Car plants ask us for a robot that moves small parts between benches, bins and lines built for people. We want a service robot with a human-like upper body, two arms with hands and a head, on a wheeled base.

1. We build 50 a year. It is a premium product.
2. Each hand carries 3 kg, also at full stretch.
3. It works on surfaces 900 to 1,200 mm high, reaching 180 mm beyond the front of its base. From its normal stance it also leans 20° forward over a bin with both loaded arms stretched out.
4. In its working stance it is about 1,700 mm tall. The base stays within 650 by 560 mm. With its arms down it passes a door 800 mm wide and 2,000 mm high. It weighs at most 130 kg.
5. It drives at 1.5 m/s with its arms in and stops from that within 0.6 m. Hollows 10 mm deep must not cost it its drive.
6. It stays up when pushed sideways with 120 N at shoulder height, arms in.
7. It runs 4.5 hours on a charge at 300 W average, from a 48 V supply. The battery comes out without taking the body apart.
8. It works indoors among people. It must see them and stop by itself, and have stop buttons in reach from behind. When power is cut, it holds its body, arms and loads. Where the body comes down towards the base, fingers keep the 25 mm of ISO 13854.
9. No cable hangs outside the covers.
10. We are a young robot builder with a small machine shop. There is no money for hard moulds or dies, and two fitters do all the assembly.

The designer's answer:

**What a stretched arm costs**

I start with 3 kg at full stretch, because it sets everything below it. I lay the arm out at 240 mm from shoulder to elbow, 238 mm to the wrist and 36 mm to the hand's flange. The grip lies 80 mm further on, so the load hangs at 594 mm. With estimated masses of 2.4 kg for the upper arm, 2.1 kg for the forearm and 0.7 kg for the hand, the shoulder holds (3 × 0.594 + 0.7 × 0.59 + 2.1 × 0.36 + 2.4 × 0.15) × 9.81 = 32.5 N m.

Both arms stretched ask 65 N m of the body. On 121 kg, load included, that moves the centre of mass 65 / (121 × 9.81) = 55 mm forward. I set 70 mm as the limit that the controller must keep.

**Height: a column or a leg**

A lifting column on the base, with one hip joint over it, is the simple way to change height. It fails when the robot leans. About 37 kg sits over the hip, loads included, with its centre some 0.37 m up. Leaning 20° adds 37 × 0.37 × sin 20° / 121 = 39 mm, and with the arms out that makes 94 mm.

A folding leg can move the hip back as the body leans. With the shin 44° back and the thigh 15° forward, the hip lies about 100 mm further back than in the normal stance, which recovers about 40 mm. So I take a leg with ankle, knee and hip: a shin of 300 mm and a thigh of 310 mm on an ankle 296 mm above the floor. In the working stance the hip is at 865 mm, the shoulder at 1,355 mm and the crown at 1,700 mm.

With shin and thigh both at 42° the shoulder sinks 116 mm. The knee then carries 37 × 9.81 × 0.207 = 75 N m, 10 N m from the thigh and 65 N m from the arms: 150 N m in all.

**Fourteen joints in five sizes**

From the ankle to the forearms, each rotary joint is a strain wave reducer, a frameless motor, a spring-applied brake and a ring-shaped drive, with encoders on both sides of the reducer. A hollow shaft runs through the middle, and in three of an arm's five such joints it carries the cable. One pattern in five sizes keeps the turned parts alike for two fitters.

- Ankle, knee and hip take size 32, rated 178 N m with 484 N m peak. Size 25 gives 52 N m and can't hold the knee.
- The waist takes size 25. Turning with both arms out takes about 5 kg m² × 3 rad/s² = 15 N m, and with the body leaning 20°, holding them aside takes 65 × sin 20° = 22 N m.
- Shoulder pitch and roll take size 20, rated 35 N m against 32.5. Size 17 gives only 17.5.
- Upper-arm turn and elbow take size 17. The load lies 354 mm from the elbow and asks about 15 N m with the forearm.
- Forearm roll takes size 14, rated 5.6 N m. With the wrist bent 60° it needs under 4 N m.

For the wrist I first think of two more size 14 modules. They are 60 mm in diameter and 72 mm long, while the forearm is only 40 mm deep at its end. Instead, two bought screw actuators lie side by side and tilt a cross joint. At 60° of pitch their lever shrinks from 18 to 8.4 mm, which still gives 2 × 540 × 0.0084 = 9 N m. Load and hand need 4.2. The price is that the wrist can't reach both end angles at once.

**Frames for single pieces**

The leg joints run between plates: the reducer's own bearing on the left, a ball bearing on a hollow steel stub on the right. The shin plates are 12 mm 7075, laser-cut and then milled. If one took the whole 484 N m, bending at its window would stay under 20 MPa, so seats and screw circles set its size. Shoulder and elbow are forks round a milled core. Housings and caps are turned from 6061 bar.

The chassis is a 10 mm steel plate with steel cheeks on it. Their weight helps, being low. The hands, neck servos, hub motors, castors, scanners and battery are bought.

**Six wheels on a floor that isn't flat**

Two driven wheels in line with the body let the robot turn on the spot, and four castors hold it up. If the driven wheels were fixed, a hollow would leave them hanging. So each slides on two posts, with a spring that keeps about 200 N on the tyre. The spring loses 4 N per mm, so 160 N remain in a 10 mm hollow; travel ends at 12 mm.

A soft wheel is little help against a side push. On the castors alone, swung inward, the robot would tip at 115 × 9.81 × 0.121 / 1.355 = 101 N, below the 120 N asked. I therefore put a hard stop 0.5 mm above the carrier. After a lean of under half a degree the robot stands on that wheel, and to fall it must tip over the line from there to a rear castor. That line passes 211 mm beside the waist axis. Leaning on until the far wheel hangs costs 13 mm of that, so the same sum gives about 165 N.

At a friction of 0.7 the tyres brake with 280 N. From 1.5 m/s that takes 1.5² × 121 / (2 × 280) = 0.49 m. I estimate that a castor lifts at 310 N, which leaves little margin. Four steel feet, 15 mm off the floor, catch the base if a castor is stopped dead.

**Covers without moulds**

At 50 robots a year, moulds are out. The large, open shells (hood, chest, back and thigh cheeks) are ABS sheet formed over simple tools, so they need draft and no undercuts. Pieces with posts, pockets and inserts are printed, in PETG where they are large and in resin where they are fine. The skirt round the base is divided to suit the printers.

The hood is open to the rear, so it comes off round the leg. The shin can lie back into a trough that leaves 25 mm under it, with a contact mat on the floor and a contact edge along each rim.

**Power, cables and stopping**

A 48 V, 30 Ah pack lies between the pedestal cheeks. A trunk with two 6 mm² wires and a signal cable runs from drive to drive up the leg, through the stubs, to a board in the chest. Thinner looms go on through the arms' hollow shafts and in loops round the shoulder and elbow drives. The loops in leg, shoulder and elbow are clamped or tied before their plugs.

Scanners look out at the front and the back, and seven ultrasonic pairs watch the front, the flanks and the rear. The scanners' fields stop the robot and hold it under power. Two stop buttons, on the back of the base and between the shoulder blades, ramp it down, open the contactor and close the brakes.

**Order of work**

The modules are built first. Then come the chassis with wheels, the shin between its cheeks, pelvis and thigh, torso, arms with their hands, neck and head, and most covers last. Each fork is screwed up round a gauge and its dowel holes are reamed through both pieces, so it stays a marked set. For the battery, two rear hatches and the rear scanner come off and the pack slides out.

**Check against the brief**

1. Volume: met, no piece needs a hard mould. Cost: not costed.
2. 3 kg a hand: not shown yet, as the shoulder has only 2.5 of its 35 N m to spare and the arm masses are estimates. They must be worked out piece by piece before release; if the sum passes 35 N m, the arm must get lighter or the shoulder a stronger reducer. The grip is to be tested: the thumb presses with only about 0.6 / 0.06 = 10 N, so the fingers must reach under a part of 3 kg. The controller must refuse any pinch heavier than that test clears, a rule it doesn't have yet.
3. Reach: met, about 210 mm past the base at 900 mm height, crouched, and 260 mm at 1,200. Lean: met, at about 55 mm of the 70 allowed. A deep crouch with a lean and both arms out asks about 195 N m of the knee, over its rating; the robot may pass through that pose but not work in it.
4. Size: met. It is 1,700 mm tall in its stance and 1,741 with the leg straight, about 570 mm wide over the arms, on a base of 587 by 502 mm. Mass: estimated at 115 kg, to be weighed.
5. Speed: met, 1,010°/s on a 170 mm wheel. It is held to 0.8 m/s backward or with a load held out. Stopping: missed, as 0.49 m of braking leaves the controls only 0.11 / 1.5 = 0.07 s to react. A safety scanner alone takes about that long, and the safety controller and the drives come on top: stronger wheel springs must let it brake harder, with the body held further back so that no castor lifts. Both have to be worked out. Hollows: met, 12 mm.
6. Side push: about 165 N by calculation, to be tested.
7. Running time: met when new, 1,440 Wh / 300 W = 4.8 h; a loss of over 6% of capacity uses up the margin, so it is missed as the pack ages. To last until the usual 80% is left, the pack must hold 300 × 4.5 / 0.8 = 1,690 Wh, about 35 Ah; room for it has to be found. Battery removal: met.
8. Seeing people: to be tested in front and behind, missed close beside the flanks, where only the ultrasonic pairs watch. Each flank must get a scanner of its own behind the wheel, looking out through a slot in the side panel; its place has to be worked out, as the panel's feet and, on the right, the brake chopper are in its way. Stop buttons from behind: met between the shoulder blades, 1,342 mm up; missed on the base, where the button sits at 211 mm and ISO 13850 recommends 600 to 1,700. That one must move up, and its new place is still open; there is none at the front. Holding without power: met for body, arms and hands (the knee brake gives 3 × 160 = 480 N m against 195, the shoulder brake 0.6 × 100 = 60 N m against 32.5), not shown for the wrists, whose maker must confirm that each brake holds 4.2 / 2 × √(1 / 0.0084² + 1 / 0.0054²) = 460 N (at 60° of pitch the lever for sideways tilt is only 5.4 mm, and a load that hangs aslant pulls on both tilts at once), missed for the head, whose neck servos have no brakes; servos with brakes must replace them, and may lengthen the neck. Finger room: met under the shin; missed beside it, where the gap to the trough's walls is 5 mm and the contact edges must stop the leg; between thigh and base only the controller keeps it. The trough must be 25 − 5 = 20 mm wider on each side, which moves the pedestal cheeks apart. Hard stops at ankle and knee must guard the thigh's gap, at angles to be worked out that leave the lean its 44° at the ankle and the crouch its 42 + 42 = 84° at the knee. With both at once the knee's axis stands 110 mm off the base's top and the thigh's covers take 85 mm of that, which leaves the bare 25 mm; the covers must be cut back round the knee, so that the stops can sit a little beyond these angles. The model below has none of this list's changes yet, and no robot leaves us before all of them are in.
9. Cables: missed at the wrist, where a short piece of the hand's lead crosses bare, and met elsewhere. A soft sleeve from forearm to hand must cover that piece and still let the wrist tilt; its length and folds have to be worked out.
10. Our shop: met on tooling, though the marked forks must be replaced as sets. Two fitters: not shown; 50 a year gives them about a week for each robot, and the assembly hours must be counted on a first build.

design.py (build123d, millimetres) builds the pieces and their assembly, and ends with product, the parts list, where each made piece names the folder of its shop programs. Its other words: bodies: what moves as one, the first standing still; joins: how the copies of a body hold; joints: a tree, each at 0 in the pose drawn; stops: copies that meet at the end of a range; loops: pins that close a linkage; couples: gears, screws, belts and cables; rolls: how it runs on the floor; springs: their two ends; cables: drawn only; order: each copy with the way it comes from, and how far; show: about six seconds of the product at work; along: threaded on before the wire is fixed; yearly: how many are made in a year; spec: the ratings, loads, sizes and flows of such a product; drives: what moves each axis; tools: tool points with their payload; tolerances: datums, sizes and fits that matter, by piece. Part 1 of 6:

FILE: design.py
"""Wheeled two-arm service robot: base, folding leg, waist, two seven-axis arms with hands, and a head."""

import math
from bisect import bisect
from collections import defaultdict
from dataclasses import dataclass
from functools import cache
from itertools import accumulate

from build123d import *


# ---- Fits and fasteners
PRESS, SLIP, BOND, SEAM = 0.02, 0.03, 0.05, 0.6
H7 = 0.01  # a reamed seat for a bush or dowel that is sold oversize
DIAMOND_LAND, DIAMOND_WAIST = 0.25, 0.8  # a diamond pin's head, in diameters: the width of its two lands, and across its relieved sides
DIAMOND_SUNK = 0.2  # its shoulder, under the joint's face
ACCESS = 9.5  # a hole that an M4 screw and its key pass through
LEAD_IN, GLUE_LINE = 0.5, 0.15
PITCH = {2.5: 0.45, 3: 0.5, 4: 0.7, 5: 0.8, 6: 1, 8: 1.25, 10: 1.5}
TAP_DRILL = {2.5: 2.05, 3: 2.5, 4: 3.3, 5: 4.2, 6: 5, 8: 6.8, 10: 8.5}
CLEAR = {2.5: 2.9, 3: 3.4, 4: 4.5, 5: 5.5, 6: 6.6, 8: 9, 10: 11}  # ISO 273 medium
CAP_HEAD = {2.5: 4.5, 3: 5.5, 4: 7, 5: 8.5, 6: 10, 8: 13, 10: 16}  # ISO 4762
CAP_KEY = {2.5: 2, 3: 2.5, 4: 3, 5: 4, 6: 5, 8: 6, 10: 8}
LOW_KEY = {3: 2, 4: 2.5, 5: 3, 6: 4}  # ISO 7380 and ISO 10642
SUNK_HEAD = 2.24  # ISO 10642: head over thread
INSERT_LENGTH = {3: 5, 4: 6}
BEARINGS = {"6800": (10, 19, 5), "6801": (12, 21, 5), "6802": (15, 24, 5), "6803": (17, 26, 5),
            "6804": (20, 32, 7), "6805": (25, 37, 7), "6807": (35, 47, 7), "6808": (40, 52, 7),
            "6702": (15, 21, 4), "6703": (17, 23, 4), "6704": (20, 27, 4), "6707": (35, 44, 5), "6708": (40, 50, 6)}
SHAFT_SEALS = {10: (14, 3), 12: (16, 3), 15: (21, 3), 25: (32, 4)}  # shaft: seat, width
WAVE_WASHER = (0.25, 1, 0.2)  # strip, fitted height, how far it is drawn into what it presses
ARM_PLUG, TRUNK_PLUG = 7.5, 16  # round keyed plugs for power and signals
PLUG_NOSE, PLUG_GRIP, PLUG_LATCH = 5, 5, (0.3, 3)  # the latch: how far it stands out of the nose, and how deep in the socket it catches
SIDE_NECK = 3.25  # from a barrel's outside to the face of the socket behind it
BUSH_OVERSIZE = 0.05
WRIST_PIN, WRIST_BUSH, BUSH_FLANGE, CROSS_BUSH = 6, 8, (12, 1), 8  # the bushes: seat, flange, and length in the cross
CLIP_BAND, CLIP_LEGS, PILLAR_THREAD = 1.2, 2.6, 9
LOOM_D, LOOM_CLAMP_REACH, TIE = 5.2, 9, (2.5, 1)  # an arm's loom; from it to its clamp's screw; a cable tie's strap

# ---- Skeleton. The waist axis stands at x = y = 0; the robot faces -y, with its left side at +x.
HIP_Z, THIGH, SHIN = 865, 310, 300
SHOULDER_X, SHOULDER_Z = 235, 1355
UPPER_ARM, ELBOW_OFFSET, FOREARM, WRIST_TO_FLANGE = 240, 10, 238, 36
NECK_Y, NOD_Y, NOD_Z = 12, -18, 1510
TRACK, AXLE_Y, WHEEL_D, WHEEL_W = 410, -20, 170, 50

LEFT, RIGHT = 1, -1
SHIN_LEAN, THIGH_LEAN = 24, 18
ARM_TURN = {LEFT: 1, RIGHT: -4}
ELBOW_BEND = {LEFT: 49, RIGHT: 55}
FOREARM_TURN = {LEFT: 2, RIGHT: 12}
THUMB_SWING = {LEFT: 0, RIGHT: 50}
THUMB_BEND = {LEFT: 0, RIGHT: 70}

KNEE_Y = THIGH * math.sin(math.radians(THIGH_LEAN))
KNEE_Z = HIP_Z - THIGH * math.cos(math.radians(THIGH_LEAN))
ANKLE_Y = KNEE_Y - SHIN * math.sin(math.radians(SHIN_LEAN))
ANKLE_Z = KNEE_Z - SHIN * math.cos(math.radians(SHIN_LEAN))

# ---- Skin. Rows are (z, half width, front y, back y, fullness)
WALL, ARM_WALL, BASE_WALL = 2.5, 2.2, 3
HEAD_ROWS = [(1470, 42, -35, 60, 2), (1481, 46, -37, 61, 2), (1488, 51, -52, 62, 2.1), (1496, 55, -79, 62, 2.2), (1508, 60, -98, 62, 2.3),
             (1526, 65, -104, 64, 2.3), (1556, 74, -108, 77, 2.3), (1596, 80, -107, 90, 2.3), (1625, 79, -104, 90, 2.3), (1700, 78, -102, 89, 2.3)]
CROWN = 70
NECK_ROWS = [(1380, 80, -92, 82, 2.6), (1402, 78, -80, 80, 2.4), (1420, 73, -64, 77, 2.2), (1436, 64, -52, 73, 2), (1450, 56, -44, 68, 2), (1467, 53, -39.5, 65, 2)]
CHEST_ROWS = [(1098, 130, -115, 101, 3.4), (1148, 144, -121, 104, 3.2), (1195, 158, -127, 107, 3), (1240, 169, -131, 109, 3), (1300, 180, -130, 110, 3),
              (1345, 184, -123, 107, 2.8), (1378, 183, -110, 99, 2.6), (1400, 179, -93, 88, 2.3), (1414, 168, -74, 76, 2.1), (1425, 134, -56, 64, 2),
              (1433, 92, -40, 52, 2), (1439, 45, -20, 36, 2)]
WAIST_ROWS = [(962, 101, -78, 76, 3.2), (976, 110, -95, 87, 3.4), (994, 117, -105, 93, 3.6), (1050, 119, -104, 94, 3.6), (1110, 122, -105, 95, 3.6), (1166, 124, -107, 96, 3.6)]
COWL_ROWS = [(-119.5, 41.5, -42, 42, 2.1), (-100, 41.5, -45, 45, 2.3), (-70, 42, -53, 53, 2.8), (-40, 45.5, -56, 56, 2.9), (-8, 48, -57, 57, 3), (49, 48, -57, 57, 3)]
ELBOW_ROWS = [(-284, 48.5, -54, 36, 3.7), (-232, 48.5, -53, 38, 3.6), (-204, 47, -48, 40, 3.1), (-170, 42.5, -43, 41, 2.5), (-145, 41.5, -42, 42, 2.2), (-120.5, 41.5, -42, 42, 2.1)]
FOREARM_ROWS = [(-244, 34, -20, 20, 4), (-215, 34, -27, 27, 3.2), (-175, 34, -33, 36, 2.8), (-135, 34.5, -33, 33, 2.7), (-100, 36, -35, 35, 2.3), (-76, 37, -36, 37, 2.1), (-58, 37, -36, 38, 2)]
CHEEK_ROWS = [(-72, 92, -48, 48, 3), (40, 92, -48, 48, 3), (270, 89, -47, 47, 2.8), (398, 88, -46, 46, 2.8)]  # along the thigh: across it, then out from the rim
SKIRT_ROWS = [(20, 239, -292, 262, 3.2), (40, 244, -299, 268, 3.2), (64, 249, -305, 273, 3.2), (120, 249, -305, 273, 3.2), (186, 249, -305, 273, 3.2),
              (196, 246, -299, 273, 3.2), (206, 241, -291, 273, 3.2), (239, 241, -291, 273, 3.2)]
SIDE_ROWS = [(24, 251, -308, 276, 3.25), (239, 251, -308, 276, 3.25)]
HOOD_ROWS = [(240, 251, -310, 276, 3.2), (268, 247, -307, 270, 3.2), (300, 237, -297, 257, 3.2), (335, 223, -280, 239, 3.2), (390, 197, -245, 206, 3.2)]
DECK_Z, DECK_TILT = 369, 4  # the hood's top: its height at y = 0; it rises to the rear
BROW_ROWS = [(-44, 272, -352, 270, 3.4), (0, 178, -212, 202, 4)]  # the slope round the deck, measured from the deck
PLINTH_ROWS = [(0, 174, -207, 200, 4), (10, 172, -204, 199, 4), (28, 168, -178, 197, 4.2), (46, 163, -138, 194, 4.6), (60, 156, -88, 190, 5)]
BELLY_ROWS = [(1040, 140, -113, 100, 3.2), (1110, 144, -121, 100, 3.1), (1170, 148, -129, 100, 2.9), (1230, 152, -136, 100, 2.8)]
PALM_ROWS = [(-115, 10, -40, 40, 4.5), (-92, 13, -41, 41, 4), (-60, 17, -38, 38, 3.4), (-36, 20, -29, 29, 2.7), (-18, 22, -24, 24, 2.2)]


# ---- Joint modules
@dataclass(frozen=True)
class Module:
    size: int  # strain wave frame size
    ratio: int
    case: tuple  # diameter, length, bolt circle, screw, screws
    output: tuple  # diameter, pilot bore, bolt circle, screw, screws, dowel
    motor: tuple  # diameter, stack, length over windings, stator bore, rotor bore, bare rim
    bearings: tuple  # rotor shaft's front, output shaft, rotor shaft's rear
    barrel: float
    flange: float
    brake_length: float
    drive_length: float
    bore: float
    plug: float
    lead: float  # over a phase lead's insulation
    stub: float  # the output shaft's end, on which a fork's far cheek rides
    torques: tuple  # N m: motor, brake, joint rated, joint peak
    grams: tuple  # reducer, motor, brake, drive

    def __post_init__(self):
        length, journal, rear = self.case[1], BEARINGS[self.bearings[0]], BEARINGS[self.bearings[1]]
        wall_z = length - SPIGOT + journal[2] + 1.5
        stack_z = wall_z + END_GAP + (self.motor[2] - self.motor[1]) / 2
        rotor, shield_z = (stack_z - END_GAP, stack_z + self.motor[1] + END_GAP), wall_z + self.motor[2] + 2 * END_GAP
        tail = BEARINGS[self.bearings[2]][2] + WAVE_WASHER[1]
        brake_z = max(shield_z + SHIELD, rotor[1] + END_GAP + tail)
        cap_z, bay, lead_way = brake_z + self.brake_length + self.drive_length, self.motor[0] + 1, round(3.3 * self.lead + 1.3, 1)
        vars(self).update(pitch_d=2.54 * self.size, journal=journal[0], flat=journal[0] / 2 - 0.5, shaft_d=rear[0], wave=(length - 11, length - SPIGOT - 0.6),
                          seat_z=length + self.flange, wall_z=wall_z, stack_z=stack_z, rotor=rotor, shield_z=shield_z, front_z=wall_z - journal[2], tail_z=brake_z - tail,
                          brake_z=brake_z, drive_z=brake_z + self.brake_length, cap_z=cap_z, length=cap_z + rear[2] + 1,
                          bay=bay, lead_way=lead_way, lead_r=(bay - lead_way) / 2 - 1.6, port_circle=bay - self.plug - 3.5, port_z=cap_z - 3.5)


SPIGOT, PROUD, CAP_RIM, SHAFT_Z = 2, 1, 2, 3.5  # pilots' length; the output over its case; the cap's flange; where the output shaft starts
END_GAP, SHIELD, CAP_PLAY = 0.5, 1.5, 0.2  # beside windings and rotor; the end shield's plate; between the cap's flange and the housing
BORE_FLARE = (0.4, 1.5)
DRIVE_BOARD = (3, 4.6)  # its two faces, from the brake's back
M14 = Module(14, 80, (60, 27, 53, 3, 6), (42, 14, 28, 4, 4, 3), (40, 8, 15, 25.5, 17, 1.5), ("6802", "6800", "6702"), 46, 3, 7.5, 9, 8, ARM_PLUG, 1, 0,
             (0.1, 0.15, 5.6, 17), (300, 75, 45, 15))
M17 = Module(17, 100, (70, 30, 63, 3, 6), (50, 18, 32, 4, 4, 3), (50, 8, 16, 35, 26, 1.6), ("6803", "6801", "6703"), 56, 3, 8, 9, 10, ARM_PLUG, 1.4, 5,
             (0.25, 0.35, 17.5, 49), (440, 115, 70, 20))
M20 = Module(20, 100, (82, 33, 74, 4, 6), (58, 20, 34, 5, 4, 4), (60, 10, 19, 43, 33, 1.8), ("6804", "6802", "6704"), 66, 3, 8, 9, 12, ARM_PLUG, 1.6, 7,
             (0.5, 0.6, 35, 82), (640, 190, 100, 28))
M25 = Module(25, 100, (104, 40, 94, 5, 8), (76, 32, 56, 6, 6, 5), (70, 10, 20, 51, 40, 2), ("6807", "6805", "6707"), 78, 5, 11, 13.5, 20, ARM_PLUG, 1.8, 0,
             (0.75, 1, 52, 150), (1250, 250, 170, 45))
M32 = Module(32, 160, (138, 50, 125, 6, 8), (100, 32, 70, 8, 6, 6), (100, 15, 27, 75, 62, 2.5), ("6808", "6805", "6708"), 108, 6, 14, 13.5, 20, TRUNK_PLUG, 2.6, 0,
             (2.4, 3, 178, 484), (3100, 640, 480, 90))
MODULES = (M14, M17, M20, M25, M32)
PORT_ANGLES, BRAKE_SCREW_SUNK, BRAKE_THREAD = (60, 180, 300), 0.35, 5.5
MOTOR_LEAD_ANGLE, BRAKE_LEAD_ANGLE = 27, 147
BIGHT_ANGLE, BIGHTS = 300, {14: (24, 30), 17: (20, 12), 20: (25, 12)}  # a loom's turn from the bore to its plug: width, and the pillar under its clamp
TIE_ANGLE, TIE_LUG, TIE_LUG_TOP = 35, (7, 2.2), 3.5  # where a fork's loop is tied beside its plug: the lug's section, and its face over the barrel
SHOULDER_LUGS, ELBOW_LUGS = (1, -1), (1,)  # the sides that a core's cover has a lug on; both arms share the covers
TRUNK_CLAMP_Y, LEG_LOOP = 19, (52, 58)

# ---- Leg. Side plates lie in their own x (to the rear) and y (up the link).
PLATE, LINK_X, OUTER_X, LINK_R, OUTER_R, CASE_RECESS = 12, 68, 104, 72, 56, 2
RECESS_PLAY = 0.15
OUTPUT_X, CHEEK_FACE = LINK_X + CASE_RECESS + PROUD, OUTER_X + PLATE
HUB_D, HUB_PILOT, STUB_D, STUB_CIRCLE, STUB_BORE, TRUNK_D = 90, 50, 80, 64, 30, 12
WEB, DOWEL, DOWEL_DEPTH = 10, 5, 8
PLUG_WINDOW, PLUG_WINDOW_R, PLUG_CHANNEL = (24, 36, 9), 42.5, (26, 6)  # the channel: width, depth
SHIN_WEB_Y, SHIN_WEB_SCREWS = 62, (110, 190)
THIGH_WEB_Y, THIGH_WEB_SCREWS = 63, (110, 210)
THIGH_RIB_Z, THIGH_RIB_SCREWS = 208, (18, 46)
SHIN_DOWELS = [(x, sum(SHIN_WEB_SCREWS) / 2) for x in (-SHIN_WEB_Y, SHIN_WEB_Y)]
THIGH_DOWELS = [(THIGH_WEB_Y, sum(THIGH_WEB_SCREWS) / 2), (sum(THIGH_RIB_SCREWS) / 2, THIGH_RIB_Z)]
PELVIS_TOP, PELVIS_SCREWS, PELVIS_DOWELS = 76, (-45, 45), (-32, 32)
WAIST_Z = HIP_Z + PELVIS_TOP + PLATE
CAP_SCREW = 45  # from a drum's axis to its cover's screw, along the link and across it
SHIN_COVER_SCREWS, SHIN_CAP_SCREWS = [(55, 55), (55, SHIN - 55)], [(CAP_SCREW, -CAP_SCREW), (CAP_SCREW, SHIN + CAP_SCREW)]
PELVIS_COVER_SCREWS = [(-64, 0), (-CAP_SCREW, CAP_SCREW)]
THIGH_CLIP = (-36, THIGH / 2)
THIGH_COVER_SCREWS = [(x, z) for x in (-60, 60) for z in (125, 185)]
CHEEK_STUDS, STUD_NECK, STUD_BALL, STUD_SOCKET = [(0, 88), (0, 198)], 6, 7.2, (11, 6)  # the socket: hole, length
CHEEK_X, CHEEK_TRIM, LINER, THIGH_BACK_Y = 101, 3, 2, 86
# Leg covers
SHIN_HALF, SHIN_R, SHIN_EDGE, SHIN_RIDGE, SHIN_VEE, SHIN_BROW = 88, 79, 88, 96, 232, 278
PELVIS_HALF, PELVIS_R, PELVIS_NECK, PELVIS_LID = 98, 88, 66, 95
THIGH_SCOOP = [(-38, 225), (-4, 189), (38, 131), (50, 98)]

# ---- Torso frame
FRAME_Y, FRAME_PLATE, FRAME_TOP, FLOOR_HALF = 55, 6, 1385, 58
FLOOR_Z = WAIST_Z + M25.seat_z
SHOULDER_NECK = 70  # from the shoulder's centre to the pitch module's output
SHOULDER_PLATE_X = SHOULDER_X - SHOULDER_NECK - M20.seat_z
FLOOR_SCREWS, SHELF_SCREWS, SHOULDER_SCREWS = (-46, 46), (-35, 35), (-36, 18)
CHEST_SCREWS = [(-100, 1308), (100, 1308), (-82, 1215), (82, 1215)]
WAIST_SCREWS = [(-48, 1035), (48, 1035), (-54, 1125), (54, 1125)]
BELLY_SCREWS = [(0, 1085), (0, 1173)]
BACK_SHIFT = 15  # the back shells' screws lie this far inside the front ones', which are reached through the back plate
RING_SCREWS = [(47, -24), (47, 6)]
TRUNK_CLIP_AT = (20, 1168)
COLLAR_SCREWS = [(-48, -30), (48, -30)]
BOARD_INPUT, BOARD_OUTPUTS, PLUG_PITCH = (0, -25), [(x, 26) for x in (-30, -10, 10, 30)], 7.2  # XT60
BOARD_SOCKETS, STOP_SOCKETS = [(-28, -31 + 6 * k) for k in range(5)], [(-43, -19), (-43, -13)]
FUSE_Y = 8
TRUNK_FUSE = (BOARD_OUTPUTS[0][0] + PLUG_PITCH / 2, FUSE_Y)
BOARD, BOARD_HOLES, BOARD_LIFT, CHEST_BOARD_Z = (100, 70, 1.6), (90, 60), 8, 1240
COMPUTER, COMPUTER_Z = (110, 110, 34), 1245
FAN_Z = 1125
BACK_STOP_Z, STOP_PLATE_D, STOP_PILLARS, STOP_PILLAR = 1342, 60, [(0, -25), (0, 25)], 30
# Torso shells
SPLIT_Y, RING_X = -4, 170
ARMHOLE = [(131, 1445), (182, 1250)]  # the slanted seam between chest and shoulder ring
CHEST_HEM, HEM_Z = [(54, 1220), (98, 1158), (131, 1122)], 1113
HEM_BAND, HEM_LAP = [(90, 1148), (110, 1135, 60), (128, HEM_Z, 20)], 8  # the sunk band's lower edge, and how far it reaches up behind the chest
SHIELD, SHIELD_BLEND = [(46, 1283, 14), (104, 1386, 10)], 4
SHIELD_SUNK = (1.2, 0.6)  # back and up, so that it fades toward the top
BELLY_OUTLINE, BELLY_FLANGE, BELLY_BEVEL, BELLY_WALL = [(53, 1216), (93, 1158), (58, 1063)], [(80, 1176), (99, 1149, 14), (64, 1056, 24)], 4, 5.5
NECKLINE = [(46, 1398), (79, 1445)]
VENTS, VENT_SIZE, VENT_SLANT = [(-66 + 5 * k, 1170 - 4 * k) for k in range(4)], (44, 3), 55
CHEST_LIGHT_AT, CHEST_LIGHT_SIZE, CHEST_LIGHT_SLANT = (75, 1345), (56, 4), 64
BELT_Z, BELT, BELT_DEPTH, BUCKLE = 992, 12, 2, (92, 30)
FLANK_FLUTE, FLUTE_DEPTH = [(-92, 988), (-85, 988), (-69, 1046, 200), (-31, 1130), (-55, 1130), (-81, 1046, 200)], 0.8  # seen from the side

# ---- Neck and head
SERVO_D, SERVO_LENGTH, SERVO_CASE_CIRCLE, SERVO_CIRCLE, SERVO_BORE = 40, 40, 32, 20, 9
SHEET, ANGLE = 3, 6
HEAD_SPLIT_Y, VISOR_Y, VISOR_Z = -3, -40, 1505
HEAD_SCREWS, FACE_SCREWS, CAMERA_Z = (1556, 1630), [(-67, 1590), (67, 1590)], 1593
CAMERA, CAMERA_HOLES, CAMERA_PILLAR, PILLAR_STUD = (90, 25, 25), [(0, -7), (0, 7)], 60, 6

# ---- Arm
CORE_PLATE, SHOULDER_CHEEK, ELBOW_CHEEK = 10, 6, 4
SHOULDER_FORK, ELBOW_FORK = (M20.length + 1) / 2, (M17.length + 1) / 2
BLOCK_TOP, BLOCK_HEAD, ARM_OUTPUT_Z = -47, 20, -142
SHOULDER_CHEEK_SCREWS, SHOULDER_CHEEK_DOWELS = [(-11, -52), (0, -57), (11, -62)], [(12, -52), (-12, -62)]  # seen from outside; the dowels carry the torque
COWL_SCREWS, COWL_SEAT = [(-33, -57), (33, -57)], 16
BLOCK_EAR, EAR_TIE, EAR_TIE_AT = 37, (12.4, 3.2), (12, -51)  # the tie takes in so much of the block's ear, through a hole at this (y, z)
ELBOW_BLOCK = (60, 36, 28)
ELBOW_CHEEK_SCREWS = [(y, z) for y in (-9, 9) for z in (-149, -162)]
ELBOW_CHEEK_DOWELS, ELBOW_DOWEL = [(0, -147), (0, -166)], 4
ELBOW_COVER_SCREWS = [(-22, -155.5), (22, -155.5)]
COWL_SEAM, ELBOW_SEAM = [(3, 60), (3, -130)], [(3, -110), (3, -229), (-70, -290)]
JOGGLE_Z, JOGGLE_ANGLE = -180, 24
SHOULDER_SLOT, SHOULDER_SLOT_END, ELBOW_SLOT, ELBOW_SLOT_END = 54, -52, 51, -171
SLOT_LINER_Y, SLOT_LINER_Z = -31, (-200, -163)
SHOULDER_FOOT, ELBOW_FOOT = 12, 10
ELBOW_NECK = 60  # from the elbow's centre to the forearm module's output
SHOULDER_CORE, ELBOW_CORE = (M20, M20, SHOULDER_NECK, SHOULDER_FOOT), (M17, M14, ELBOW_NECK, ELBOW_FOOT)
RING_Z, RING_LENGTH = -ELBOW_NECK - M14.seat_z, 36
RAIL_X, RAIL, RAIL_TOP, RAIL_TIE = 25, 4, -101, (5.5, -202)
RAIL_SCREWS = [(y, z) for y in (-14.2, 14.2) for z in (-107, -120)]
CUFF_SEAM_Z, SLEEVE_SCREWS, FOREARM_LINES = -100, {"cuff": -94, "sleeve": -118}, {"cuff": -85, "sleeve": -111}
ROD_BASE_X, ROD_BASE, ROD_LEVER, ROD_PIN = 14, (-12, -140), 18, 5
ACTUATOR, ROD_D, ROD_EYE, ROD_NECK, BALL_D = (18, 36), 6, (14.5, 3.4), 9.5, 11
GEAR_END, SCREW_NUT, STROKE, ROD_GUIDE = 14, (11, 11), 33, 8.5  # along the barrel: gears and thrust bearing; the nut's diameter and length; its travel; the guide
SPLITTER, SPLITTER_AT, SPLITTER_SCREWS, SPLITTER_SOCKETS = (12, 38, 10), (7, -176), [(0, -15.5), (0, 15.5)], {"second": 9, "first": 0, "hand": -9}
CROSS_D, CROSS_BOSS, CROSS_FLATS = 11, 12, (-6, 15)  # the boss reaches back, which sets its bushes apart
FRONT_BALL, REAR_BALL, PIN_SPACER = (ROD_PIN, 6.2, 12), (WRIST_PIN, 8.5, 21.8), 6  # bore, collars, width
HAND_D, HAND_CIRCLE, HAND_SOCKET, YOKE_FLANGE, YOKE_LUG, YOKE_THROAT, YOKE_PLAY = 56, 32, (-10.5, 19.5), 5, 11, 16, 0.1
ROD_X, ROD_PIN_LENGTH, ROD_PIN_THREAD = (YOKE_LUG + FRONT_BALL[2]) / 2, YOKE_LUG + 2 * FRONT_BALL[2], 6.5
HAND_PILOT = 12
YOKE_PIN_HOLE, CROSS_END, CROSS_PIN_HOLE = 35, RAIL_X - BUSH_FLANGE[1] - YOKE_PLAY, 12
YOKE_GAP = [y + math.copysign(BUSH_FLANGE[1] + YOKE_PLAY, y) for y in CROSS_FLATS]
YOKE_BACK = YOKE_GAP[1] + 6
KNUCKLE_Z, FINGER_PITCH, PHALANX, FINGERTIP, LITTLE_FINGERTIP, FINGER_CURL = -115, 20, 44, 54, 42, 6
FINGER_TRAVEL, CRANK, CRANK_PIN = 80, 4.5, 1.5
THUMB_AT, THUMB_REACH, THUMB_PHALANX, THUMB_CURL = (-19, -22, -46), 22, 42, 30

# ---- Base
CHASSIS_Z, CHASSIS = 70, 10
BED_Z = CHASSIS_Z + CHASSIS
CASTORS = [(side * x, y) for x, y in ((130, -218), (155, 175)) for side in (RIGHT, LEFT)]
TIP_FEET, TIP_FOOT_D, TIP_FOOT_Z = [(95, -272), (105, 240)], 20, 15
PEDESTAL_Y, PEDESTAL_SCREWS, DECK_SCREWS = (-172, 172), (-140, -50, 40, 120), (70, 150)
BULKHEAD_SCREWS, BULKHEAD_TOP, TRAY_SCREWS = (100, 170), 203, (-70, 70)
CARRIER, CARRIER_Z, CARRIER_LOBE, AXLE_D, AXLE_CIRCLE = 25, (95, 165), 27, 18, 36
CARRIER_X = (TRACK - WHEEL_W) / 2 - 3 - CARRIER
WHEEL_DROP, WHEEL_RISE = 12, 0.5  # the rise only takes up what castors and tyres differ in height
GUIDE_BUSH, GUIDE_PITCH, GUIDE_END, GUIDE_FOOT = (16, 20, 20), 96, 14, 24  # the bush: bore, outside, length
GUIDE_THREADS = ((6, 17), (8, 22))  # in a post's top and foot: size, depth
BRIDGE, BRIDGE_Z = 10, CARRIER_Z[1] + WHEEL_RISE
SPRING_SEAT, SPRING_FREE, SPRING_D, SPRING_WIRE, SPRING_COILS = 109, 96, 21, 2.5, 16  # 157 N, which puts 200 N on a wheel
SPRING_LENGTH = BRIDGE_Z - SPRING_SEAT
BATTERY, BATTERY_Y, BATTERY_FOOT = (190, 310, 118), 14, 24
LIDAR_Y, LIDAR_Z, LIDAR_SIZE, LIDAR_HEAD = -232, 178, 56, 40
REAR_LIDAR, REAR_SLOT_Y, REAR_SLOT_Z = Pos(0, 226) * Rot(0, 0, 90), 214, (110, 128)  # on the chassis; it sees 187 degrees
SENSOR_Z, SLOT_Z, SLOT_END_Y, SCREEN_HALF, SCREEN_SCREW_Z = 163, (207, 236), -156, 207, 220
GRILLE, SENSOR_PANEL, KICK_SEAM_Z, GROOVE = (32, 138, 26), (344, 36), 57, (2, 1.2)  # grille: from x, to x, height; groove: width, depth
FRONT_SEAM, REAR_SEAM = [(140, -218), (196, -318)], [(175, 163), (265, 211)]  # in plan; the skirt is cut to the printers' room
SKIRT_EDGE = [(-48, 10), (-108, 214), (-132, 234), (-132, 241)]
TABS = {"front": [(-70, -272), (70, -272)], "corner": [(188, -205), (208, -145)], "side": [(218, 90), (200, 150)]}
CHASSIS_REAR, HATCH_SCREWS = 256, (22, 82)
HOOD_WALL, HOOD_BLEND, CHEEK_WALL, SKIRT_FOOT, LINTEL = 3, 9, 2.5, 6, 10
SHIN_SLOT, PLINTH_SEAM_Y, PLINTH_SLOPE = 93, -40, [(20, 56), (250, 4)]
CONTACT_MAT, CONTACT_EDGE, EDGE_SUNK, EDGE_START, EDGE_BEND = 4, (8, 12), 9, 46, 12  # the edge: width, height
FINGER_GAP = 25  # ISO 13854, under the shin when it lies right back
TROUGH_Z, TROUGH_FLOOR, TROUGH_HALF, TROUGH_SILL_Z = (70, 274), SHIN_R + FINGER_GAP + CONTACT_MAT, SHIN_SLOT + CONTACT_EDGE[0], 259
MAT_LEAD, EDGE_LEAD, LEAD_HOLE = (80, 215), (TROUGH_HALF - 2, 30), 3  # across, and along the floor or up the rim
HOOD_SEAM_Y = 125  # the hood parts here, so that it comes off round the leg
SONAR_D, SONAR_PLAY, SONAR_EYES, REAR_SONAR_X = 10, 0.35, 18, 70
SWITCH_X, SWITCH_Y, SWITCH_Z, SWITCH_PITCH, SWITCH_WELL = 145, 235, 184, 54, 48
BRACKET_WAY_Y, BRACKET_WAY = 195, 20  # the cables' holes in a switch bracket's foot
PANEL_HOLE = 22.3  # IEC 60947-5-1
BRACKET_SCREWS = [(160, SWITCH_Z + z) for z in (-36, 36)]
BAND_Z, UPRIGHTS = 254, [((-228, 257), (-201, 319)), ((-193, 251), (-164, 323))]  # the lights' middle lines, in (y, z)
LIGHT_TICKS, LIGHT_TICK = [(-215 + 7.5 * k, 263) for k in range(3)], (24, 2.5, 1.5)
LAMP, LAMP_HOLE, BAND_LAMPS, BAND_STEP, UPRIGHT_LAMPS = 2, 4.2, 44, 1.9, 6
LIDAR_SCREWS, LIDAR_HOLES = [(-12, 152), (12, 152)], 36
BASE_FAN_AT, BASE_BOARD_AT, BASE_COMPUTER_AT = (55, 135), (-100, 185), (70, 187)
PLUS_Z, MINUS_Z, WHEEL_LEAD_Z = 90, 116, {LEFT: 104, RIGHT: 133}
CHEEK_CLIPS = {  # cable, y, z, way to the screw
    LEFT: [(7, 60, WHEEL_LEAD_Z[LEFT], -1), (7, -130, WHEEL_LEAD_Z[RIGHT], -1), (4, 85, MINUS_Z, 1)],
    RIGHT: [(7, 60, PLUS_Z, 1), (7, -75, PLUS_Z, 1), (7, 100, MINUS_Z, -1), (7, 20, MINUS_Z, -1), (7, -130, WHEEL_LEAD_Z[RIGHT], -1)],
}
UNITS = {  # width, length, height, grams, what it is
    "Main fuse": (24, 50, 26, 70, "bolt-down fuse 58 V 60 A in its holder"),
    "Contactor": (44, 44, 50, 330, "DC contactor 48 V 100 A, coil 24 V, with precharge relay and mirror contact"),
    "Safety controller": (36, 70, 60, 220, "programmable safety controller 24 V, safe bus master, with stop, reset, scanner and contact edge inputs and radio stop receiver"),
    "Brake chopper": (36, 70, 30, 260, "braking chopper 48 V with 5 ohm 200 W resistor"),
    "Converter": (64, 90, 32, 380, "DC converter 48 V to 24 V 240 W, with 7.5 A input fuse, outputs limited to 3 A and a 12 V fan output"),
    "Wheel drive": (80, 130, 34, 520, "two-axis servo drive 48 V, 2 x 15 A, with bus port, brake outputs, safe torque off, safe stop 1 and 2 and safely limited speed"),
}
ON_CHASSIS = {"Main fuse": Pos(-135, 190), "Contactor": Pos(48, -232) * Rot(0, 0, 90), "Safety controller": Pos(142, 150), "Brake chopper": Pos(-167, 142)}
ON_CHEEK = {"Converter": (-95, 180), "Wheel drive": (65, 195)}

# ---- Swivel castor, as sold
CASTOR_D = 50  # wheel diameter
CASTOR_W = 20  # tread width
CASTOR_H = 70  # total height, floor to plate top
CASTOR_PL = 60  # plate length
CASTOR_PW = 60  # plate width
CASTOR_PT = 2  # plate thickness
CASTOR_HX = 48  # bolt holes apart, along the plate's length
CASTOR_HY = 48  # bolt holes apart, along its width
CASTOR_HOLE = 6.2  # bolt hole
CASTOR_OFF = 23  # axle behind the swivel axis
CASTOR_HUB = 25  # hub length, between the fork's legs
CASTOR_AXLE = 6  # axle bolt
CASTOR_T = 2  # fork sheet thickness
CASTOR_RACE = 40  # diameter of the swivel bearing
CASTOR_RH = 8  # height of the swivel bearing

# ---- Fan, as sold
FAN_S = 60  # side of the square frame
FAN_T = 15  # depth of the frame
FAN_P = 50  # pitch of the four screw holes
FAN_HOLE = 4.3  # screw hole
FAN_FL = 7.5  # thickness of each of the two flanges
FAN_BORE = 57  # air duct's inner diameter
FAN_HUB = 29  # rotor hub's diameter
FAN_BLADES = 7  # blades
FAN_ARMS = 3  # struts that hold the motor
FAN_ARM = 2.4  # depth of the struts
FAN_WIRE = 1.2  # lead's outer diameter

# ---- Stop button, as sold
STOP_D = 22  # threaded body in the hole
STOP_COLLAR = 29.5  # collar diameter
STOP_COLLAR_H = 11  # collar height
STOP_HEAD = 40  # mushroom head diameter
STOP_HEAD_H = 19  # head height
STOP_RISE = 39  # head's top above the panel
STOP_TRAVEL = 5  # travel to the latch
STOP_PANEL = 2  # panel thickness that it is drawn for
STOP_MAX_PANEL = 5  # thickest panel
STOP_NUT = 29  # fixing ring diameter
STOP_NUT_H = 6  # fixing ring height
STOP_DEEP = 47  # depth behind the panel's front
STOP_BLOCK_W = 10  # width of one contact block
STOP_BLOCK_L = 38  # length of the contact blocks
STOP_BLOCKS = 2  # contact blocks side by side
STOP_SCREW = 5.5  # head of a terminal screw, turned from behind

# ======== Features. Each works on the part that is being built.
PX, PY, PZ = Vector(1, 0, 0), Vector(0, 1, 0), Vector(0, 0, 1)
ORIGIN = [(0, 0, 0)]
ON_BASE = (Align.CENTER, Align.CENTER, Align.MIN)


def polar(r, angle, z=0.0):
    return (r * math.cos(math.radians(angle)), r * math.sin(math.radians(angle)), z)


def bolt_circle(d, count, z=0.0, first=None):
    """Points on a circle; they straddle the x axis unless the first one's angle is given."""
    return [polar(d / 2, (180 / count if first is None else first) + 360 * k / count, z) for k in range(count)]


def corners(dx, dy, z=0.0, at=(0, 0)):
    return [(at[0] + i * dx / 2, at[1] + j * dy / 2, z) for j in (-1, 1) for i in (-1, 1)]


def level(points, z):
    return [(p[0], p[1], z) for p in points]


def at_y(points, y):
    return [(x, y, z) for x, z in points]


def at_x(points, x):
    return [(x, y, z) for y, z in points]


def both_sides(points):
    """A half outline and its mirror image."""
    return [*points, *((-u, *rest) for u, *rest in reversed(points))]


def rods(points, along, d, length):
    return [Solid.make_cylinder(d / 2, length, Plane(p, z_dir=along)) for p in points]


def bosses(points, along, d, length, mode=Mode.ADD):
    with Locations([Plane(p, z_dir=along) for p in points]):
        Cylinder(d / 2, length, align=ON_BASE, mode=mode)


def holes(points, along, d, depth):
    bosses(points, along, d, depth, Mode.SUBTRACT)


def lead_in(points, along, d, size=LEAD_IN):
    """Chamfers the mouths of holes."""
    with Locations([Plane(p, z_dir=along) for p in points]):
        Cone(d / 2 + size, d / 2, size, align=ON_BASE, mode=Mode.SUBTRACT)


def pilot_boss(at, along, d):
    """A spigot with its lead-in, for a bore of diameter d."""
    r = (d - SLIP) / 2
    bosses([at], along, 2 * r, SPIGOT - LEAD_IN)
    with Locations(Plane(Vector(at) + along * (SPIGOT - LEAD_IN), z_dir=along)):
        Cone(r, r - LEAD_IN, LEAD_IN, align=ON_BASE)


def tapped(points, along, size, depth):
    """Blind threads, drilled three pitches deeper."""
    holes(points, along, TAP_DRILL[size], depth + 3 * PITCH[size])
    holes(points, along, size, depth)


def drill_points(points, along, d):
    """What the drill leaves at the bottom of a reamed hole."""
    r = d / 2 - 0.1
    with Locations([Plane(p, z_dir=along) for p in points]):
        Cone(r, 0, r / math.tan(math.radians(59)), align=ON_BASE, mode=Mode.SUBTRACT)


def dowel_seats(points, along, d):
    """Blind reamed holes for dowels that are pressed through the mating piece."""
    holes(points, along, d + H7, DOWEL_DEPTH + 1)
    drill_points([Vector(p) + along * (DOWEL_DEPTH + 1) for p in points], along, d)
    lead_in(points, along, d + H7, 0.3)


def countersunk(points, along, size, depth, sunk=0.0):
    with Locations([Plane(p, z_dir=-along) for p in points]):
        CounterSinkHole(CLEAR[size] / 2, SUNK_HEAD * size / 2 + sunk, depth, 90)


def outline(points, radius=0.0, plane=Plane.XY):
    """A polygon with rounded corners; a point's third number is its own radius."""
    flat = [p[:2] for p in points]
    area = sum(a[0] * b[1] - a[1] * b[0] for a, b in zip(flat, flat[1:] + flat[:1]))
    with BuildSketch(plane) as sketch:
        Polygon(*(flat if area > 0 else flat[::-1]), align=None)
        for u, v, *own in points:
            if r := own[0] if own else radius:
                fillet(sketch.vertices().sort_by_distance((u, v, 0))[0], r)
    return sketch.sketch


def turned(profile, mode=Mode.ADD):
    """Revolves (radius, z) points about z."""
    revolve(outline(profile, plane=Plane.XZ), Axis.Z, mode=mode)


def tube(outer, inner, z0, z1, mode=Mode.ADD):
    turned([(inner / 2, z0), (outer / 2, z0), (outer / 2, z1), (inner / 2, z1)], mode)


def block(xs, ys, zs, mode=Mode.ADD):
    with Locations(Vector(*(sum(span) / 2 for span in (xs, ys, zs)))):
        Box(*(abs(b - a) for a, b in (xs, ys, zs)), mode=mode)


def through(sketch, mode=Mode.SUBTRACT):
    extrude(sketch, 2000, both=True, mode=mode)


def hollow(skin, room, kept=()):
    """A shell; what is kept stands in the room and grows into the wall."""
    add(skin)
    add(room.cut(*kept) if kept else room, mode=Mode.SUBTRACT)


def keep_side(side, y):
    """Keeps what lies before (-1) or behind (1) a seam at y."""
    block((-400, 400), (y + side * SEAM / 2, y + side * 400), (-2000, 2000), Mode.INTERSECT)


def insert_seats(points, along, size):
    """The knurled inserts are set in epoxy, as resin doesn't melt."""
    holes(points, along, size + 1 + GLUE_LINE, INSERT_LENGTH[size] + 3)


def screw_wells(points, along, size, floor):
    """Clearance holes from a boss's foot outward, counterbored above its floor."""
    holes(points, along, CLEAR[size], floor)
    holes([Vector(p) + along * floor for p in points], along, CAP_HEAD[size] + 1, 120)


# ======== Sculpted bodies


def section(z, half, front, back, n, slope, mid):
    """24 points at even steps round the outline at height z. n: 2 an ellipse, 3 full, 6 nearly square. Both halves lean in from the widest line by slope."""
    mid, halves = (front + back) / 2 if mid is None else mid, []
    for high in (back - mid, front - mid):
        turns = [k * math.pi / 400 for k in range(201)]
        rise = [math.sin(t) ** (2 / n) for t in turns]
        fine = [((half - slope * abs(high) * r) * math.cos(t) ** (2 / n), mid + high * r, z) for t, r in zip(turns, rise)]
        run = [0, *accumulate(math.dist(a, b) for a, b in zip(fine, fine[1:]))]
        spots = [(bisect(run, s := run[-1] * k / 6) - 1, s) for k in range(6)]
        quarter = [Vector(fine[i]) + (Vector(fine[i + 1]) - Vector(fine[i])) * ((s - run[i]) / (run[i + 1] - run[i])) for i, s in spots]
        halves.append([*quarter, Vector(0, mid + high, z), *(Vector(-p.X, p.Y, z) for p in reversed(quarter))])
    return halves[0] + halves[1][-2:0:-1]


def section_wire(points, slope, side):
    """The closed curve through a section's points; side 1 gives the back half alone."""
    edges = []
    for way, half in ((1, points[:13]), (-1, points[:1] + points[:11:-1])):
        ends = [Vector(-slope, turn * way, 0).normalized() * (half[1] - half[0]).length for turn in (1, -1)]
        edges.append(Edge.make_spline(half, ends, parameters=list(range(13)), scale=False))
    return Wire([edges[0], Edge.make_line(points[12], points[0])] if side else edges)


def inside(grid, wall, closed):
    """The sections moved in by the wall, square to the skin. At an open end the room runs 1 past it."""
    room = []
    for i, row in enumerate(grid):
        below, above, points = grid[max(i - 1, 0)], grid[min(i + 1, len(grid) - 1)], []
        for k, p in enumerate(row):
            up = above[k] - below[k]
            q = p - (row[(k + 1) % 24] - row[k - 1]).cross(up).normalized() * wall
            if i in (0, len(grid) - 1):
                way = 1 if i else -1
                q = Vector(q.X, q.Y, p.Z - way * wall) if closed[way > 0] else q + up * ((p.Z + way - q.Z) / up.Z)
            points.append(q)
        room.append(points)
    return room


def rounded(row, depth, how):
    """Rows that close an end over depth: a "dome", or a crowned drum about "x" or "y"."""
    z, half, front, back, n = row
    mid, out = (front + back) / 2, []
    for f in (0.12, 0.2, 0.3, 0.4, 0.5, 0.6, 0.7, 0.8, 0.87, 0.93, 0.97, 0.99, 1):
        full = (1 - (1 - f * f) ** 1.75) ** (1 / 3.5)
        fx, fy = {"dome": (f, f), "x": (full, f), "y": (f, full)}[how]
        out.append((z + depth * (1 - math.sqrt(1 - f * f)), half * fx, mid + (front - mid) * fy, mid + (back - mid) * fy, n))
    return out


def even(rows):
    """Rows at even steps, on curves that pass through the given ones and never overshoot them."""
    steps = [math.hypot(b[0] - a[0], max(abs(v - u) for u, v in zip(a[1:4], b[1:4]))) for a, b in zip(rows, rows[1:])]
    rates = [[(v - u) / h for u, v in zip(a, b)] for a, b, h in zip(rows, rows[1:], steps)]
    slopes = [rates[0], *([2 * p * q / (p + q) if p * q > 0 else 0 for p, q in zip(a, b)] for a, b in zip(rates, rates[1:])), rates[-1]]
    out, count = [], min(max(round(sum(steps) / 11), 20), 36)
    for i in range(count):
        s, k = i * sum(steps) / (count - 1), 0
        while k < len(steps) - 1 and s > steps[k]:
            s, k = s - steps[k], k + 1
        t, h = s / steps[k], steps[k]
        out.append([(1 + 2 * t) * (1 - t) ** 2 * a + t * (1 - t) ** 2 * h * p + t * t * (3 - 2 * t) * b + t * t * (t - 1) * h * q
                    for a, b, p, q in zip(rows[k], rows[k + 1], slopes[k], slopes[k + 1])])
    return out


def body(rows, wall=0.0, start=None, end=None, side=0, draft=0.0, mid=None):
    """A smooth solid up through the rows; with wall, the room inside it. start, end: (depth, how) closes that end."""
    if start:
        rows = rounded(rows[0], *start) + rows[1:]
    if end:
        rows = rows[:-1] + rounded(rows[-1], -end[0], end[1])[::-1]
    slope = math.tan(math.radians(draft))
    grid = [section(*row, slope, mid) for row in (even(rows) if len(rows) > 2 else rows)]
    return Solid.make_loft([section_wire(points, slope, side) for points in (inside(grid, wall, (start, end)) if wall else grid)])


DECK = Pos(0, 0, DECK_Z) * Rot(DECK_TILT, 0, 0)
SHIN_FRAME = Pos(0, ANKLE_Y, ANKLE_Z) * Rot(-SHIN_LEAN, 0, 0)
THIGH_FRAME = Pos(0, KNEE_Y, KNEE_Z) * Rot(THIGH_LEAN, 0, 0)
PELVIS_FRAME = Pos(0, 0, HIP_Z)


@cache
def head_skin(wall=0.0):
    return body(HEAD_ROWS, wall, end=(CROWN, "dome"))


@cache
def chest_skin(wall=0.0):
    return body(CHEST_ROWS, wall, draft=3, mid=SPLIT_Y)


@cache
def waist_skin(wall=0.0):
    return body(WAIST_ROWS, wall)


@cache
def cowl_skin(wall=0.0):
    return body(COWL_ROWS, wall, end=(48, "y"))


@cache
def elbow_skin(wall=0.0):
    return body(ELBOW_ROWS, wall, start=(44, "x"))


@cache
def forearm_skin(wall=0.0):
    return body(FOREARM_ROWS, wall)


@cache
def skirt_skin(wall=0.0):
    return body(SKIRT_ROWS, wall)


# ======== Standard parts
def shank(size, length):
    tip = min(0.12 * size, 0.6)
    return [(size / 2, tip - length), (size / 2 - tip, -length), (0, -length)]


def key_socket(across, top, depth):
    with BuildSketch(Plane.XY.offset(top)) as socket:
        RegularPolygon(across / 2, 6, major_radius=False)
    extrude(socket.sketch, -depth, mode=Mode.SUBTRACT)


def make_cap_screw(size, length):
    with BuildPart() as screw:
        turned([(0, size), (CAP_HEAD[size] / 2, size), (CAP_HEAD[size] / 2, 0), (size / 2, 0), *shank(size, length)])
        key_socket(CAP_KEY[size], size, 0.55 * size)
    return screw.part


def make_button_screw(size, length):
    with BuildPart() as screw:
        turned([(0, 0.55 * size), (0.45 * size, 0.55 * size), (0.95 * size, 0.15 * size), (0.95 * size, 0), (size / 2, 0), *shank(size, length)])
        key_socket(LOW_KEY[size], 0.55 * size, 0.35 * size)
    return screw.part


def make_sunk_screw(size, length):
    with BuildPart() as screw:
        turned([(0, 0), (SUNK_HEAD * size / 2, 0), (size / 2, (1 - SUNK_HEAD) * size / 2), *shank(size, length)])
        key_socket(LOW_KEY[size], 0, 0.44 * size)
    return screw.part


def make_dowel(d, length):
    with BuildPart() as dowel:
        Cylinder(d / 2, length, align=ON_BASE)
        chamfer(dowel.edges().filter_by(GeomType.CIRCLE), 0.3)
    return dowel.part


def make_diamond_pin(d, length):
    """Its head bears on two lands along y and has room in its hole along x."""
    with BuildPart() as pin:
        add(make_dowel(d, length))
        with BuildSketch() as head:
            Circle((d - SLIP) / 2)
            add(outline(both_sides([(DIAMOND_LAND * d / 2, -d / 2), (DIAMOND_WAIST * d / 2, 0), (DIAMOND_LAND * d / 2, d / 2)])), mode=Mode.INTERSECT)
        with BuildSketch() as relief:
            Circle(d)
            add(head.sketch, mode=Mode.SUBTRACT)
        extrude(relief.sketch, d + DIAMOND_SUNK, mode=Mode.SUBTRACT)
    return pin.part


def make_ring(outer, inner, z0, z1):
    with BuildPart() as ring:
        tube(outer, inner, z0, z1)
    return ring.part


def make_insert(size):
    return make_ring(size + 1, size, -INSERT_LENGTH[size], 0)


def race(name):
    """The radius at which a ball bearing's rings part."""
    bore, outer, _ = BEARINGS[name]
    return bore / 2 + 0.16 * (outer - bore)


def bearing_seat(name):
    """Bore and depth for an outer ring, which is set in retaining compound."""
    _, outer, width = BEARINGS[name]
    return outer + SLIP, width


def bearing_ring(name, d, gap):
    r, width = race(name) + gap, BEARINGS[name][2]
    with BuildPart() as ring:
        turned([(d / 2, 0), (r, 0), (r, width / 2 - 1), (r + 1, width / 2), (r, width / 2 + 1), (r, width), (d / 2, width)])
    return ring.part


def make_bearing_inner(name):
    return bearing_ring(name, BEARINGS[name][0], 0)


def make_bearing_outer(name):
    return bearing_ring(name, BEARINGS[name][1], 0.08)


def make_standoff():
    with BuildPart() as standoff:
        with BuildSketch():
            RegularPolygon(2.75, 6, major_radius=False)
        extrude(amount=BOARD_LIFT)
        bosses(ORIGIN, -PZ, 3, 5)
        holes([(0, 0, BOARD_LIFT)], -PZ, 3, 6)
    return standoff.part


def make_pillar(size, length, stud=0):
    """A hexagon spacer, tapped at its top; at its foot it has a stud, or is tapped too."""
    with BuildPart() as pillar:
        with BuildSketch():
            RegularPolygon(CAP_HEAD[size] / 2, 6, major_radius=False)
        extrude(amount=length)
        holes([(0, 0, length)], -PZ, size, PILLAR_THREAD)
        if stud:
            bosses(ORIGIN, -PZ, size, stud)
        else:
            holes(ORIGIN, PZ, size, PILLAR_THREAD)
    return pillar.part


def plug_height(d):
    """From a socket's face to the cable in an angled plug."""
    return d / 2 + 0.25


def plug_reach(d):
    """From a socket's axis to where the cable leaves an angled plug."""
    return d / 2 + 3


def make_plug(d, angled, neck=0.0):
    """Moulded onto its loom. The keyed nose with its latch stands below z = 0; an angled one leads off along x. A neck reaches through a barrel's wall to the socket."""
    r, (barb, deep) = d / 2 - 1, PLUG_LATCH
    with BuildPart() as plug:
        turned([(0, 0), (r, 0), (r, -neck - deep), (r + barb, -neck - deep), (r - barb, -neck - PLUG_NOSE), (0, -neck - PLUG_NOSE)])
        if neck:
            bosses(ORIGIN, -PZ, d - 1.2, neck)
        if angled:
            turned([(0, 0), (d / 2, 0), (d / 2, d + 0.25, d / 3), (0, d + 0.25)])
            bosses([(0, 0, plug_height(d))], PX, d - 0.4, plug_reach(d))
        else:
            turned([(0, 0), (d / 2, 0), (d / 2, 1), (d / 2 - 0.6, PLUG_GRIP / 2), (d / 2, PLUG_GRIP - 1), (d / 2, PLUG_GRIP), (0, PLUG_GRIP)])
    return plug.part


def sockets(points, along, d):
    """For plugs of diameter d, with the recess that their latch springs into."""
    barb, deep = PLUG_LATCH
    holes(points, along, d - 2, deep)
    holes([Vector(p) + along * deep for p in points], along, d - 2 + 2 * barb, PLUG_NOSE + 0.3 - deep)


def make_grommet(hole, bore, length):
    """A rubber sleeve with a flange that lies on z = 0. It is slit, and goes round a loom that has its plugs on; drawn closed"""
    rim, flange = (1, 0.5) if hole < 12 else (4, 1.5)
    with BuildPart() as grommet:
        turned([(bore / 2, -length), (hole / 2, -length), (hole / 2, 0), (hole / 2 + rim, 0), (hole / 2 + rim, flange), (bore / 2, flange)])
    return grommet.part


def clip_reach(d):
    """From a P-clip's cable to its screw."""
    return d / 2 + 8


def clipped(d):
    """From a face to the middle of the cable in a clip on it."""
    return d / 2 + CLIP_BAND


def make_cable_clip(d):
    r = d / 2 + CLIP_BAND
    with BuildPart() as clip:
        extrude(outline([(0, -5), (clip_reach(d) + 5, -5, 4), (clip_reach(d) + 5, 5, 4), (0, 5)]), CLIP_LEGS)
        bosses([(0, -5, r)], PY, 2 * r, 10)
        holes([(0, -5, r)], PY, d, 10)
        holes([(clip_reach(d), 0, 0)], PZ, 4.4, CLIP_LEGS)
    return clip.part


def make_loom_clamp(d, height, reach, screw):
    """It is screwed down first; then its hinged half latches round the loom, whose middle lies at that height. Drawn shut"""
    half = screw + 0.5
    with BuildPart() as clamp:
        extrude(outline([(-d / 4, -half), (reach + half, -half, screw), (reach + half, half, screw), (-d / 4, half)]), CLIP_LEGS)
        bosses([(0, -half, height)], PY, d + 2 * CLIP_BAND - 0.2, 2 * half)
        holes([(0, -half, height)], PY, d, 2 * half)
        holes([(reach, 0, 0)], PZ, CLEAR[screw], CLIP_LEGS)
    return clamp.part

def make_cable_tie(width, depth):
    """Drawn tight round a bar of that section under y = 0, and the arm's loom that lies on it along z."""
    strap, thickness = TIE
    with BuildPart() as tie:
        with BuildSketch():
            held = outline(both_sides([(width / 2, -depth), (width / 2, 0), (LOOM_D / 2 - 0.5, LOOM_D, 2)]))
            offset(held, thickness)
            with Locations((width / 2, 1 - depth)):
                Rectangle(3.5, 3.5, align=(Align.MIN, Align.CENTER))
            add(held, mode=Mode.SUBTRACT)
        extrude(amount=strap / 2, both=True)
    return tie.part


# ======== Joint modules, all
def case_holes(m, z=0.0):
    return bolt_circle(m.case[2], m.case[4], z)


def output_holes(m, z=0.0):
    return bolt_circle(m.output[2], m.output[4], z)


def dowel_holes(m, z=0.0, piloted=False):
    """The first takes a diamond pin and the second a round dowel. A piece that a pilot centres has only the first."""
    return bolt_circle(m.output[2], 1 if piloted else 2, z, 0)


def cap_holes(m, z):
    return bolt_circle(m.motor[0] - 8, 3, z, 0)


def ports(m, z):
    return [polar(m.port_circle / 2, angle, z) for angle in PORT_ANGLES]


def bight_clamp(m):
    """On an arm module's cap, under the crown of the loom's turn; x points to the clamp's pillar."""
    return Rot(0, 0, BIGHT_ANGLE) * Pos(BIGHTS[m.size][0] / 2, 0, m.length) * Rot(0, 0, -90)


def trunk_clamp(way):
    """On a leg module's cap, beside the loop's plug; x points to the clamp's screw."""
    return Pos(-M32.port_circle / 2, way * TRUNK_CLAMP_Y, M32.length)


def side_ports(m):
    """A module that stands in a fork is plugged through its barrel: each port's place, and its way in."""
    return [(polar(m.barrel / 2, angle, m.port_z), -Vector(polar(1, angle))) for angle in PORT_ANGLES if m.stub]


def brake_screws(m):
    """Each screw's place on the barrel, and its way in."""
    return [(polar(m.barrel / 2, angle, m.brake_z + m.brake_length / 2), -Vector(polar(1, angle))) for angle in (90, 270)]


def output_depth(m):
    return 2 * m.output[3] + 2


def case_grip(m):
    """What is left of the case under a screw that is sunk into it from the front."""
    return m.case[1] - 18


def roller_race(m, gap):
    r, mid = m.output[0] / 2 + gap, output_depth(m) / 2 + PROUD
    return [(r, mid - 2.5), (r + 2.5, mid), (r, mid + 2.5)]


def make_reducer_case(m):
    """Circular spline and the crossed roller bearing's outer ring, with its lip seal."""
    d, length, _, screw, _ = m.case
    r, back, teeth, nose = m.output[0] / 2 + 0.05, output_depth(m) + 1, m.pitch_d / 2, 0.2 if m == M32 else 4
    with BuildPart() as case:
        turned([(d / 2, PROUD + 3 * nose), (d / 2 - nose, PROUD), (r, PROUD), *roller_race(m, 0.05), (r, back), (teeth + 1.5, back), (teeth + 1.5, length - 10), (teeth + 0.1, length - 10),
                (teeth + 0.1, length - SPIGOT - 0.3), (m.barrel / 2, length - SPIGOT - 0.3), (m.barrel / 2, length), (d / 2, length)])
        holes(case_holes(m), PZ, CLEAR[screw], length)
        if m != M32:
            holes(case_holes(m), PZ, CAP_HEAD[screw] + 0.4, length - case_grip(m))
    return case.part


def make_reducer_output(m):
    """The bearing's inner ring, which is the output flange, and the flexspline's cup."""
    d, pilot, _, screw, _, dowel = m.output
    back, teeth, mouth, grip = output_depth(m), m.pitch_d / 2, m.case[1] - SPIGOT - 1, m.shaft_d / 2
    with BuildPart() as output:
        turned([(pilot / 2, 0), (d / 2, 0), *roller_race(m, 0), (d / 2, back), (teeth, back), (teeth, mouth), (teeth - 0.5, mouth), (teeth - 0.5, back + 1),
                (grip, back + 1), (grip, SHAFT_Z), (m.bore / 2, SHAFT_Z), (m.bore / 2, SPIGOT + 0.5), (pilot / 2, SPIGOT + 0.5)])
        holes(output_holes(m), PZ, screw, 2 * screw)
        holes(dowel_holes(m), PZ, dowel + PRESS, dowel + 1)
    return output.part


def driving_flat(m, zs):
    """The flat in a hub's bore."""
    half = math.sqrt((m.journal / 2) ** 2 - m.flat**2) + 0.3
    block((m.flat + SLIP, m.journal / 2 + 0.3), (-half, half), zs)


def make_wave_generator(m):
    seat, width = SHAFT_SEALS[m.shaft_d]
    with BuildPart() as wave:
        tube(m.pitch_d - 1.2, m.journal, *m.wave)
        tube(m.journal + 5, seat, m.wave[0] - width - END_GAP, m.wave[0])
        driving_flat(m, (m.wave[0], m.wave[1] - LEAD_IN))
    return wave.part


def make_shaft_seal(m):
    """Sits in the wave generator's nose. Its lip runs on the ground output shaft and keeps the grease out of the hollow rotor shaft."""
    (seat, width), r, back = SHAFT_SEALS[m.shaft_d], m.shaft_d / 2, m.wave[0] - END_GAP
    with BuildPart() as seal:
        turned([(seat / 2, back), (seat / 2, back - width), (seat / 2 - 0.7, back - width), (seat / 2 - 0.7, back - 1), (r + 0.6, back - width),
                (r, back - width + 0.4), (r + 0.6, back)])
    return seal.part


def housing_profile(m):
    """Bored in steps from the rear: the bay for shield, brake and drive, the stator's seat, and the front bearing's seat with its shoulder."""
    length, (seat, _), (stator, *_, rim) = m.case[1], bearing_seat(m.bearings[0]), m.motor
    nose, end, r, bore, bay, c = length - SPIGOT, m.length - CAP_RIM - CAP_PLAY, (m.barrel - SLIP) / 2, (stator + BOND) / 2, (m.bay + SLIP) / 2, LEAD_IN
    outside = [(r - c, nose), (r, nose + c), (r, length), (m.case[0] / 2, length), (m.case[0] / 2, m.seat_z), (r, m.seat_z), (r, end - c), (r - c, end)]
    inside = [(seat / 2 - 1.5, nose), (seat / 2 - 1.5, m.front_z), (seat / 2, m.front_z), (seat / 2, m.wall_z - c), (seat / 2 + c, m.wall_z),
              (stator / 2 - rim / 2, m.wall_z), (stator / 2 - rim / 2, m.stack_z), (bore, m.stack_z), (bore, m.shield_z), (bay, m.shield_z), (bay, end - c), (bay + c, end)]
    return outside, inside


def lathe_part(profile):
    outside, inside = profile
    turned([*outside, *reversed(inside)])


def make_housing(m):
    with BuildPart() as housing:
        lathe_part(housing_profile(m))
        holes(case_holes(m, m.case[1]), PZ, CLEAR[m.case[3]], m.flange)
        for at, way in brake_screws(m):
            countersunk([at], way, 3, 8, BRAKE_SCREW_SUNK)
        for at, way in side_ports(m):
            holes([at], way, m.plug - 1, 8)
    return housing.part


def end_shield_profile(m):
    seat, r, c = bearing_seat(m.bearings[2])[0] / 2, m.bay / 2, 0.3
    boss = round(seat) + 2
    return [(boss - c, m.tail_z), (boss, m.tail_z + c), (boss, m.shield_z), (r, m.shield_z), (r, m.brake_z)], [(seat + c, m.tail_z), (seat, m.tail_z + c), (seat, m.brake_z)]


def make_end_shield(m):
    """Lies on the housing's shoulder under the brake. Its boss carries the rotor's rear bearing inside the windings."""
    with BuildPart() as shield:
        lathe_part(end_shield_profile(m))
        holes([polar(m.lead_r, MOTOR_LEAD_ANGLE, m.shield_z)], PZ, m.lead_way, m.brake_z - m.shield_z)
    return shield.part


def make_wave_washer(m):
    """Stands on the brake and presses the rear bearing's outer ring forward, which preloads both rotor bearings."""
    (strip, height, squeeze), outer = WAVE_WASHER, BEARINGS[m.bearings[2]][1] / 2 - 0.1
    swing = (height + squeeze - strip) / 2
    rims = [Edge.make_spline([polar(r, angle, m.brake_z - strip - swing * (1 + math.cos(math.radians(3 * angle)))) for angle in range(0, 360, 15)], periodic=True)
            for r in (m.journal / 2 + 1.8, outer)]
    with BuildPart() as washer:
        add(Solid.extrude(Face.make_surface_from_curves(*rims), PZ * strip))
    return washer.part


def rotor_shaft_profile(m):
    r, seat, bore, c = (m.journal - SLIP) / 2, (m.motor[4] - SLIP) / 2, m.shaft_d / 2 + 0.5, 0.3
    nose, end, (rotor_z, rotor_end) = m.wave[0], m.drive_z + 2.5, m.rotor
    front, rear = round(race(m.bearings[0]) - 0.1, 1), round(min(race(m.bearings[2]), seat - c) - 0.1, 1)
    step = [(seat - c, rotor_end)] if seat - rear > 1 else []
    outside = [(r - c, nose), (r, nose + c), (r, m.wall_z), (front, m.wall_z), (front, rotor_z - 2), (seat + 1.5, rotor_z - 2), (seat + 1.5, rotor_z),
               (seat, rotor_z), (seat, rotor_end - c), *step, (rear, rotor_end), (rear, m.tail_z), (r, m.tail_z), (r, end - c), (r - c, end)]
    return outside, [(bore, nose), (bore, end)]
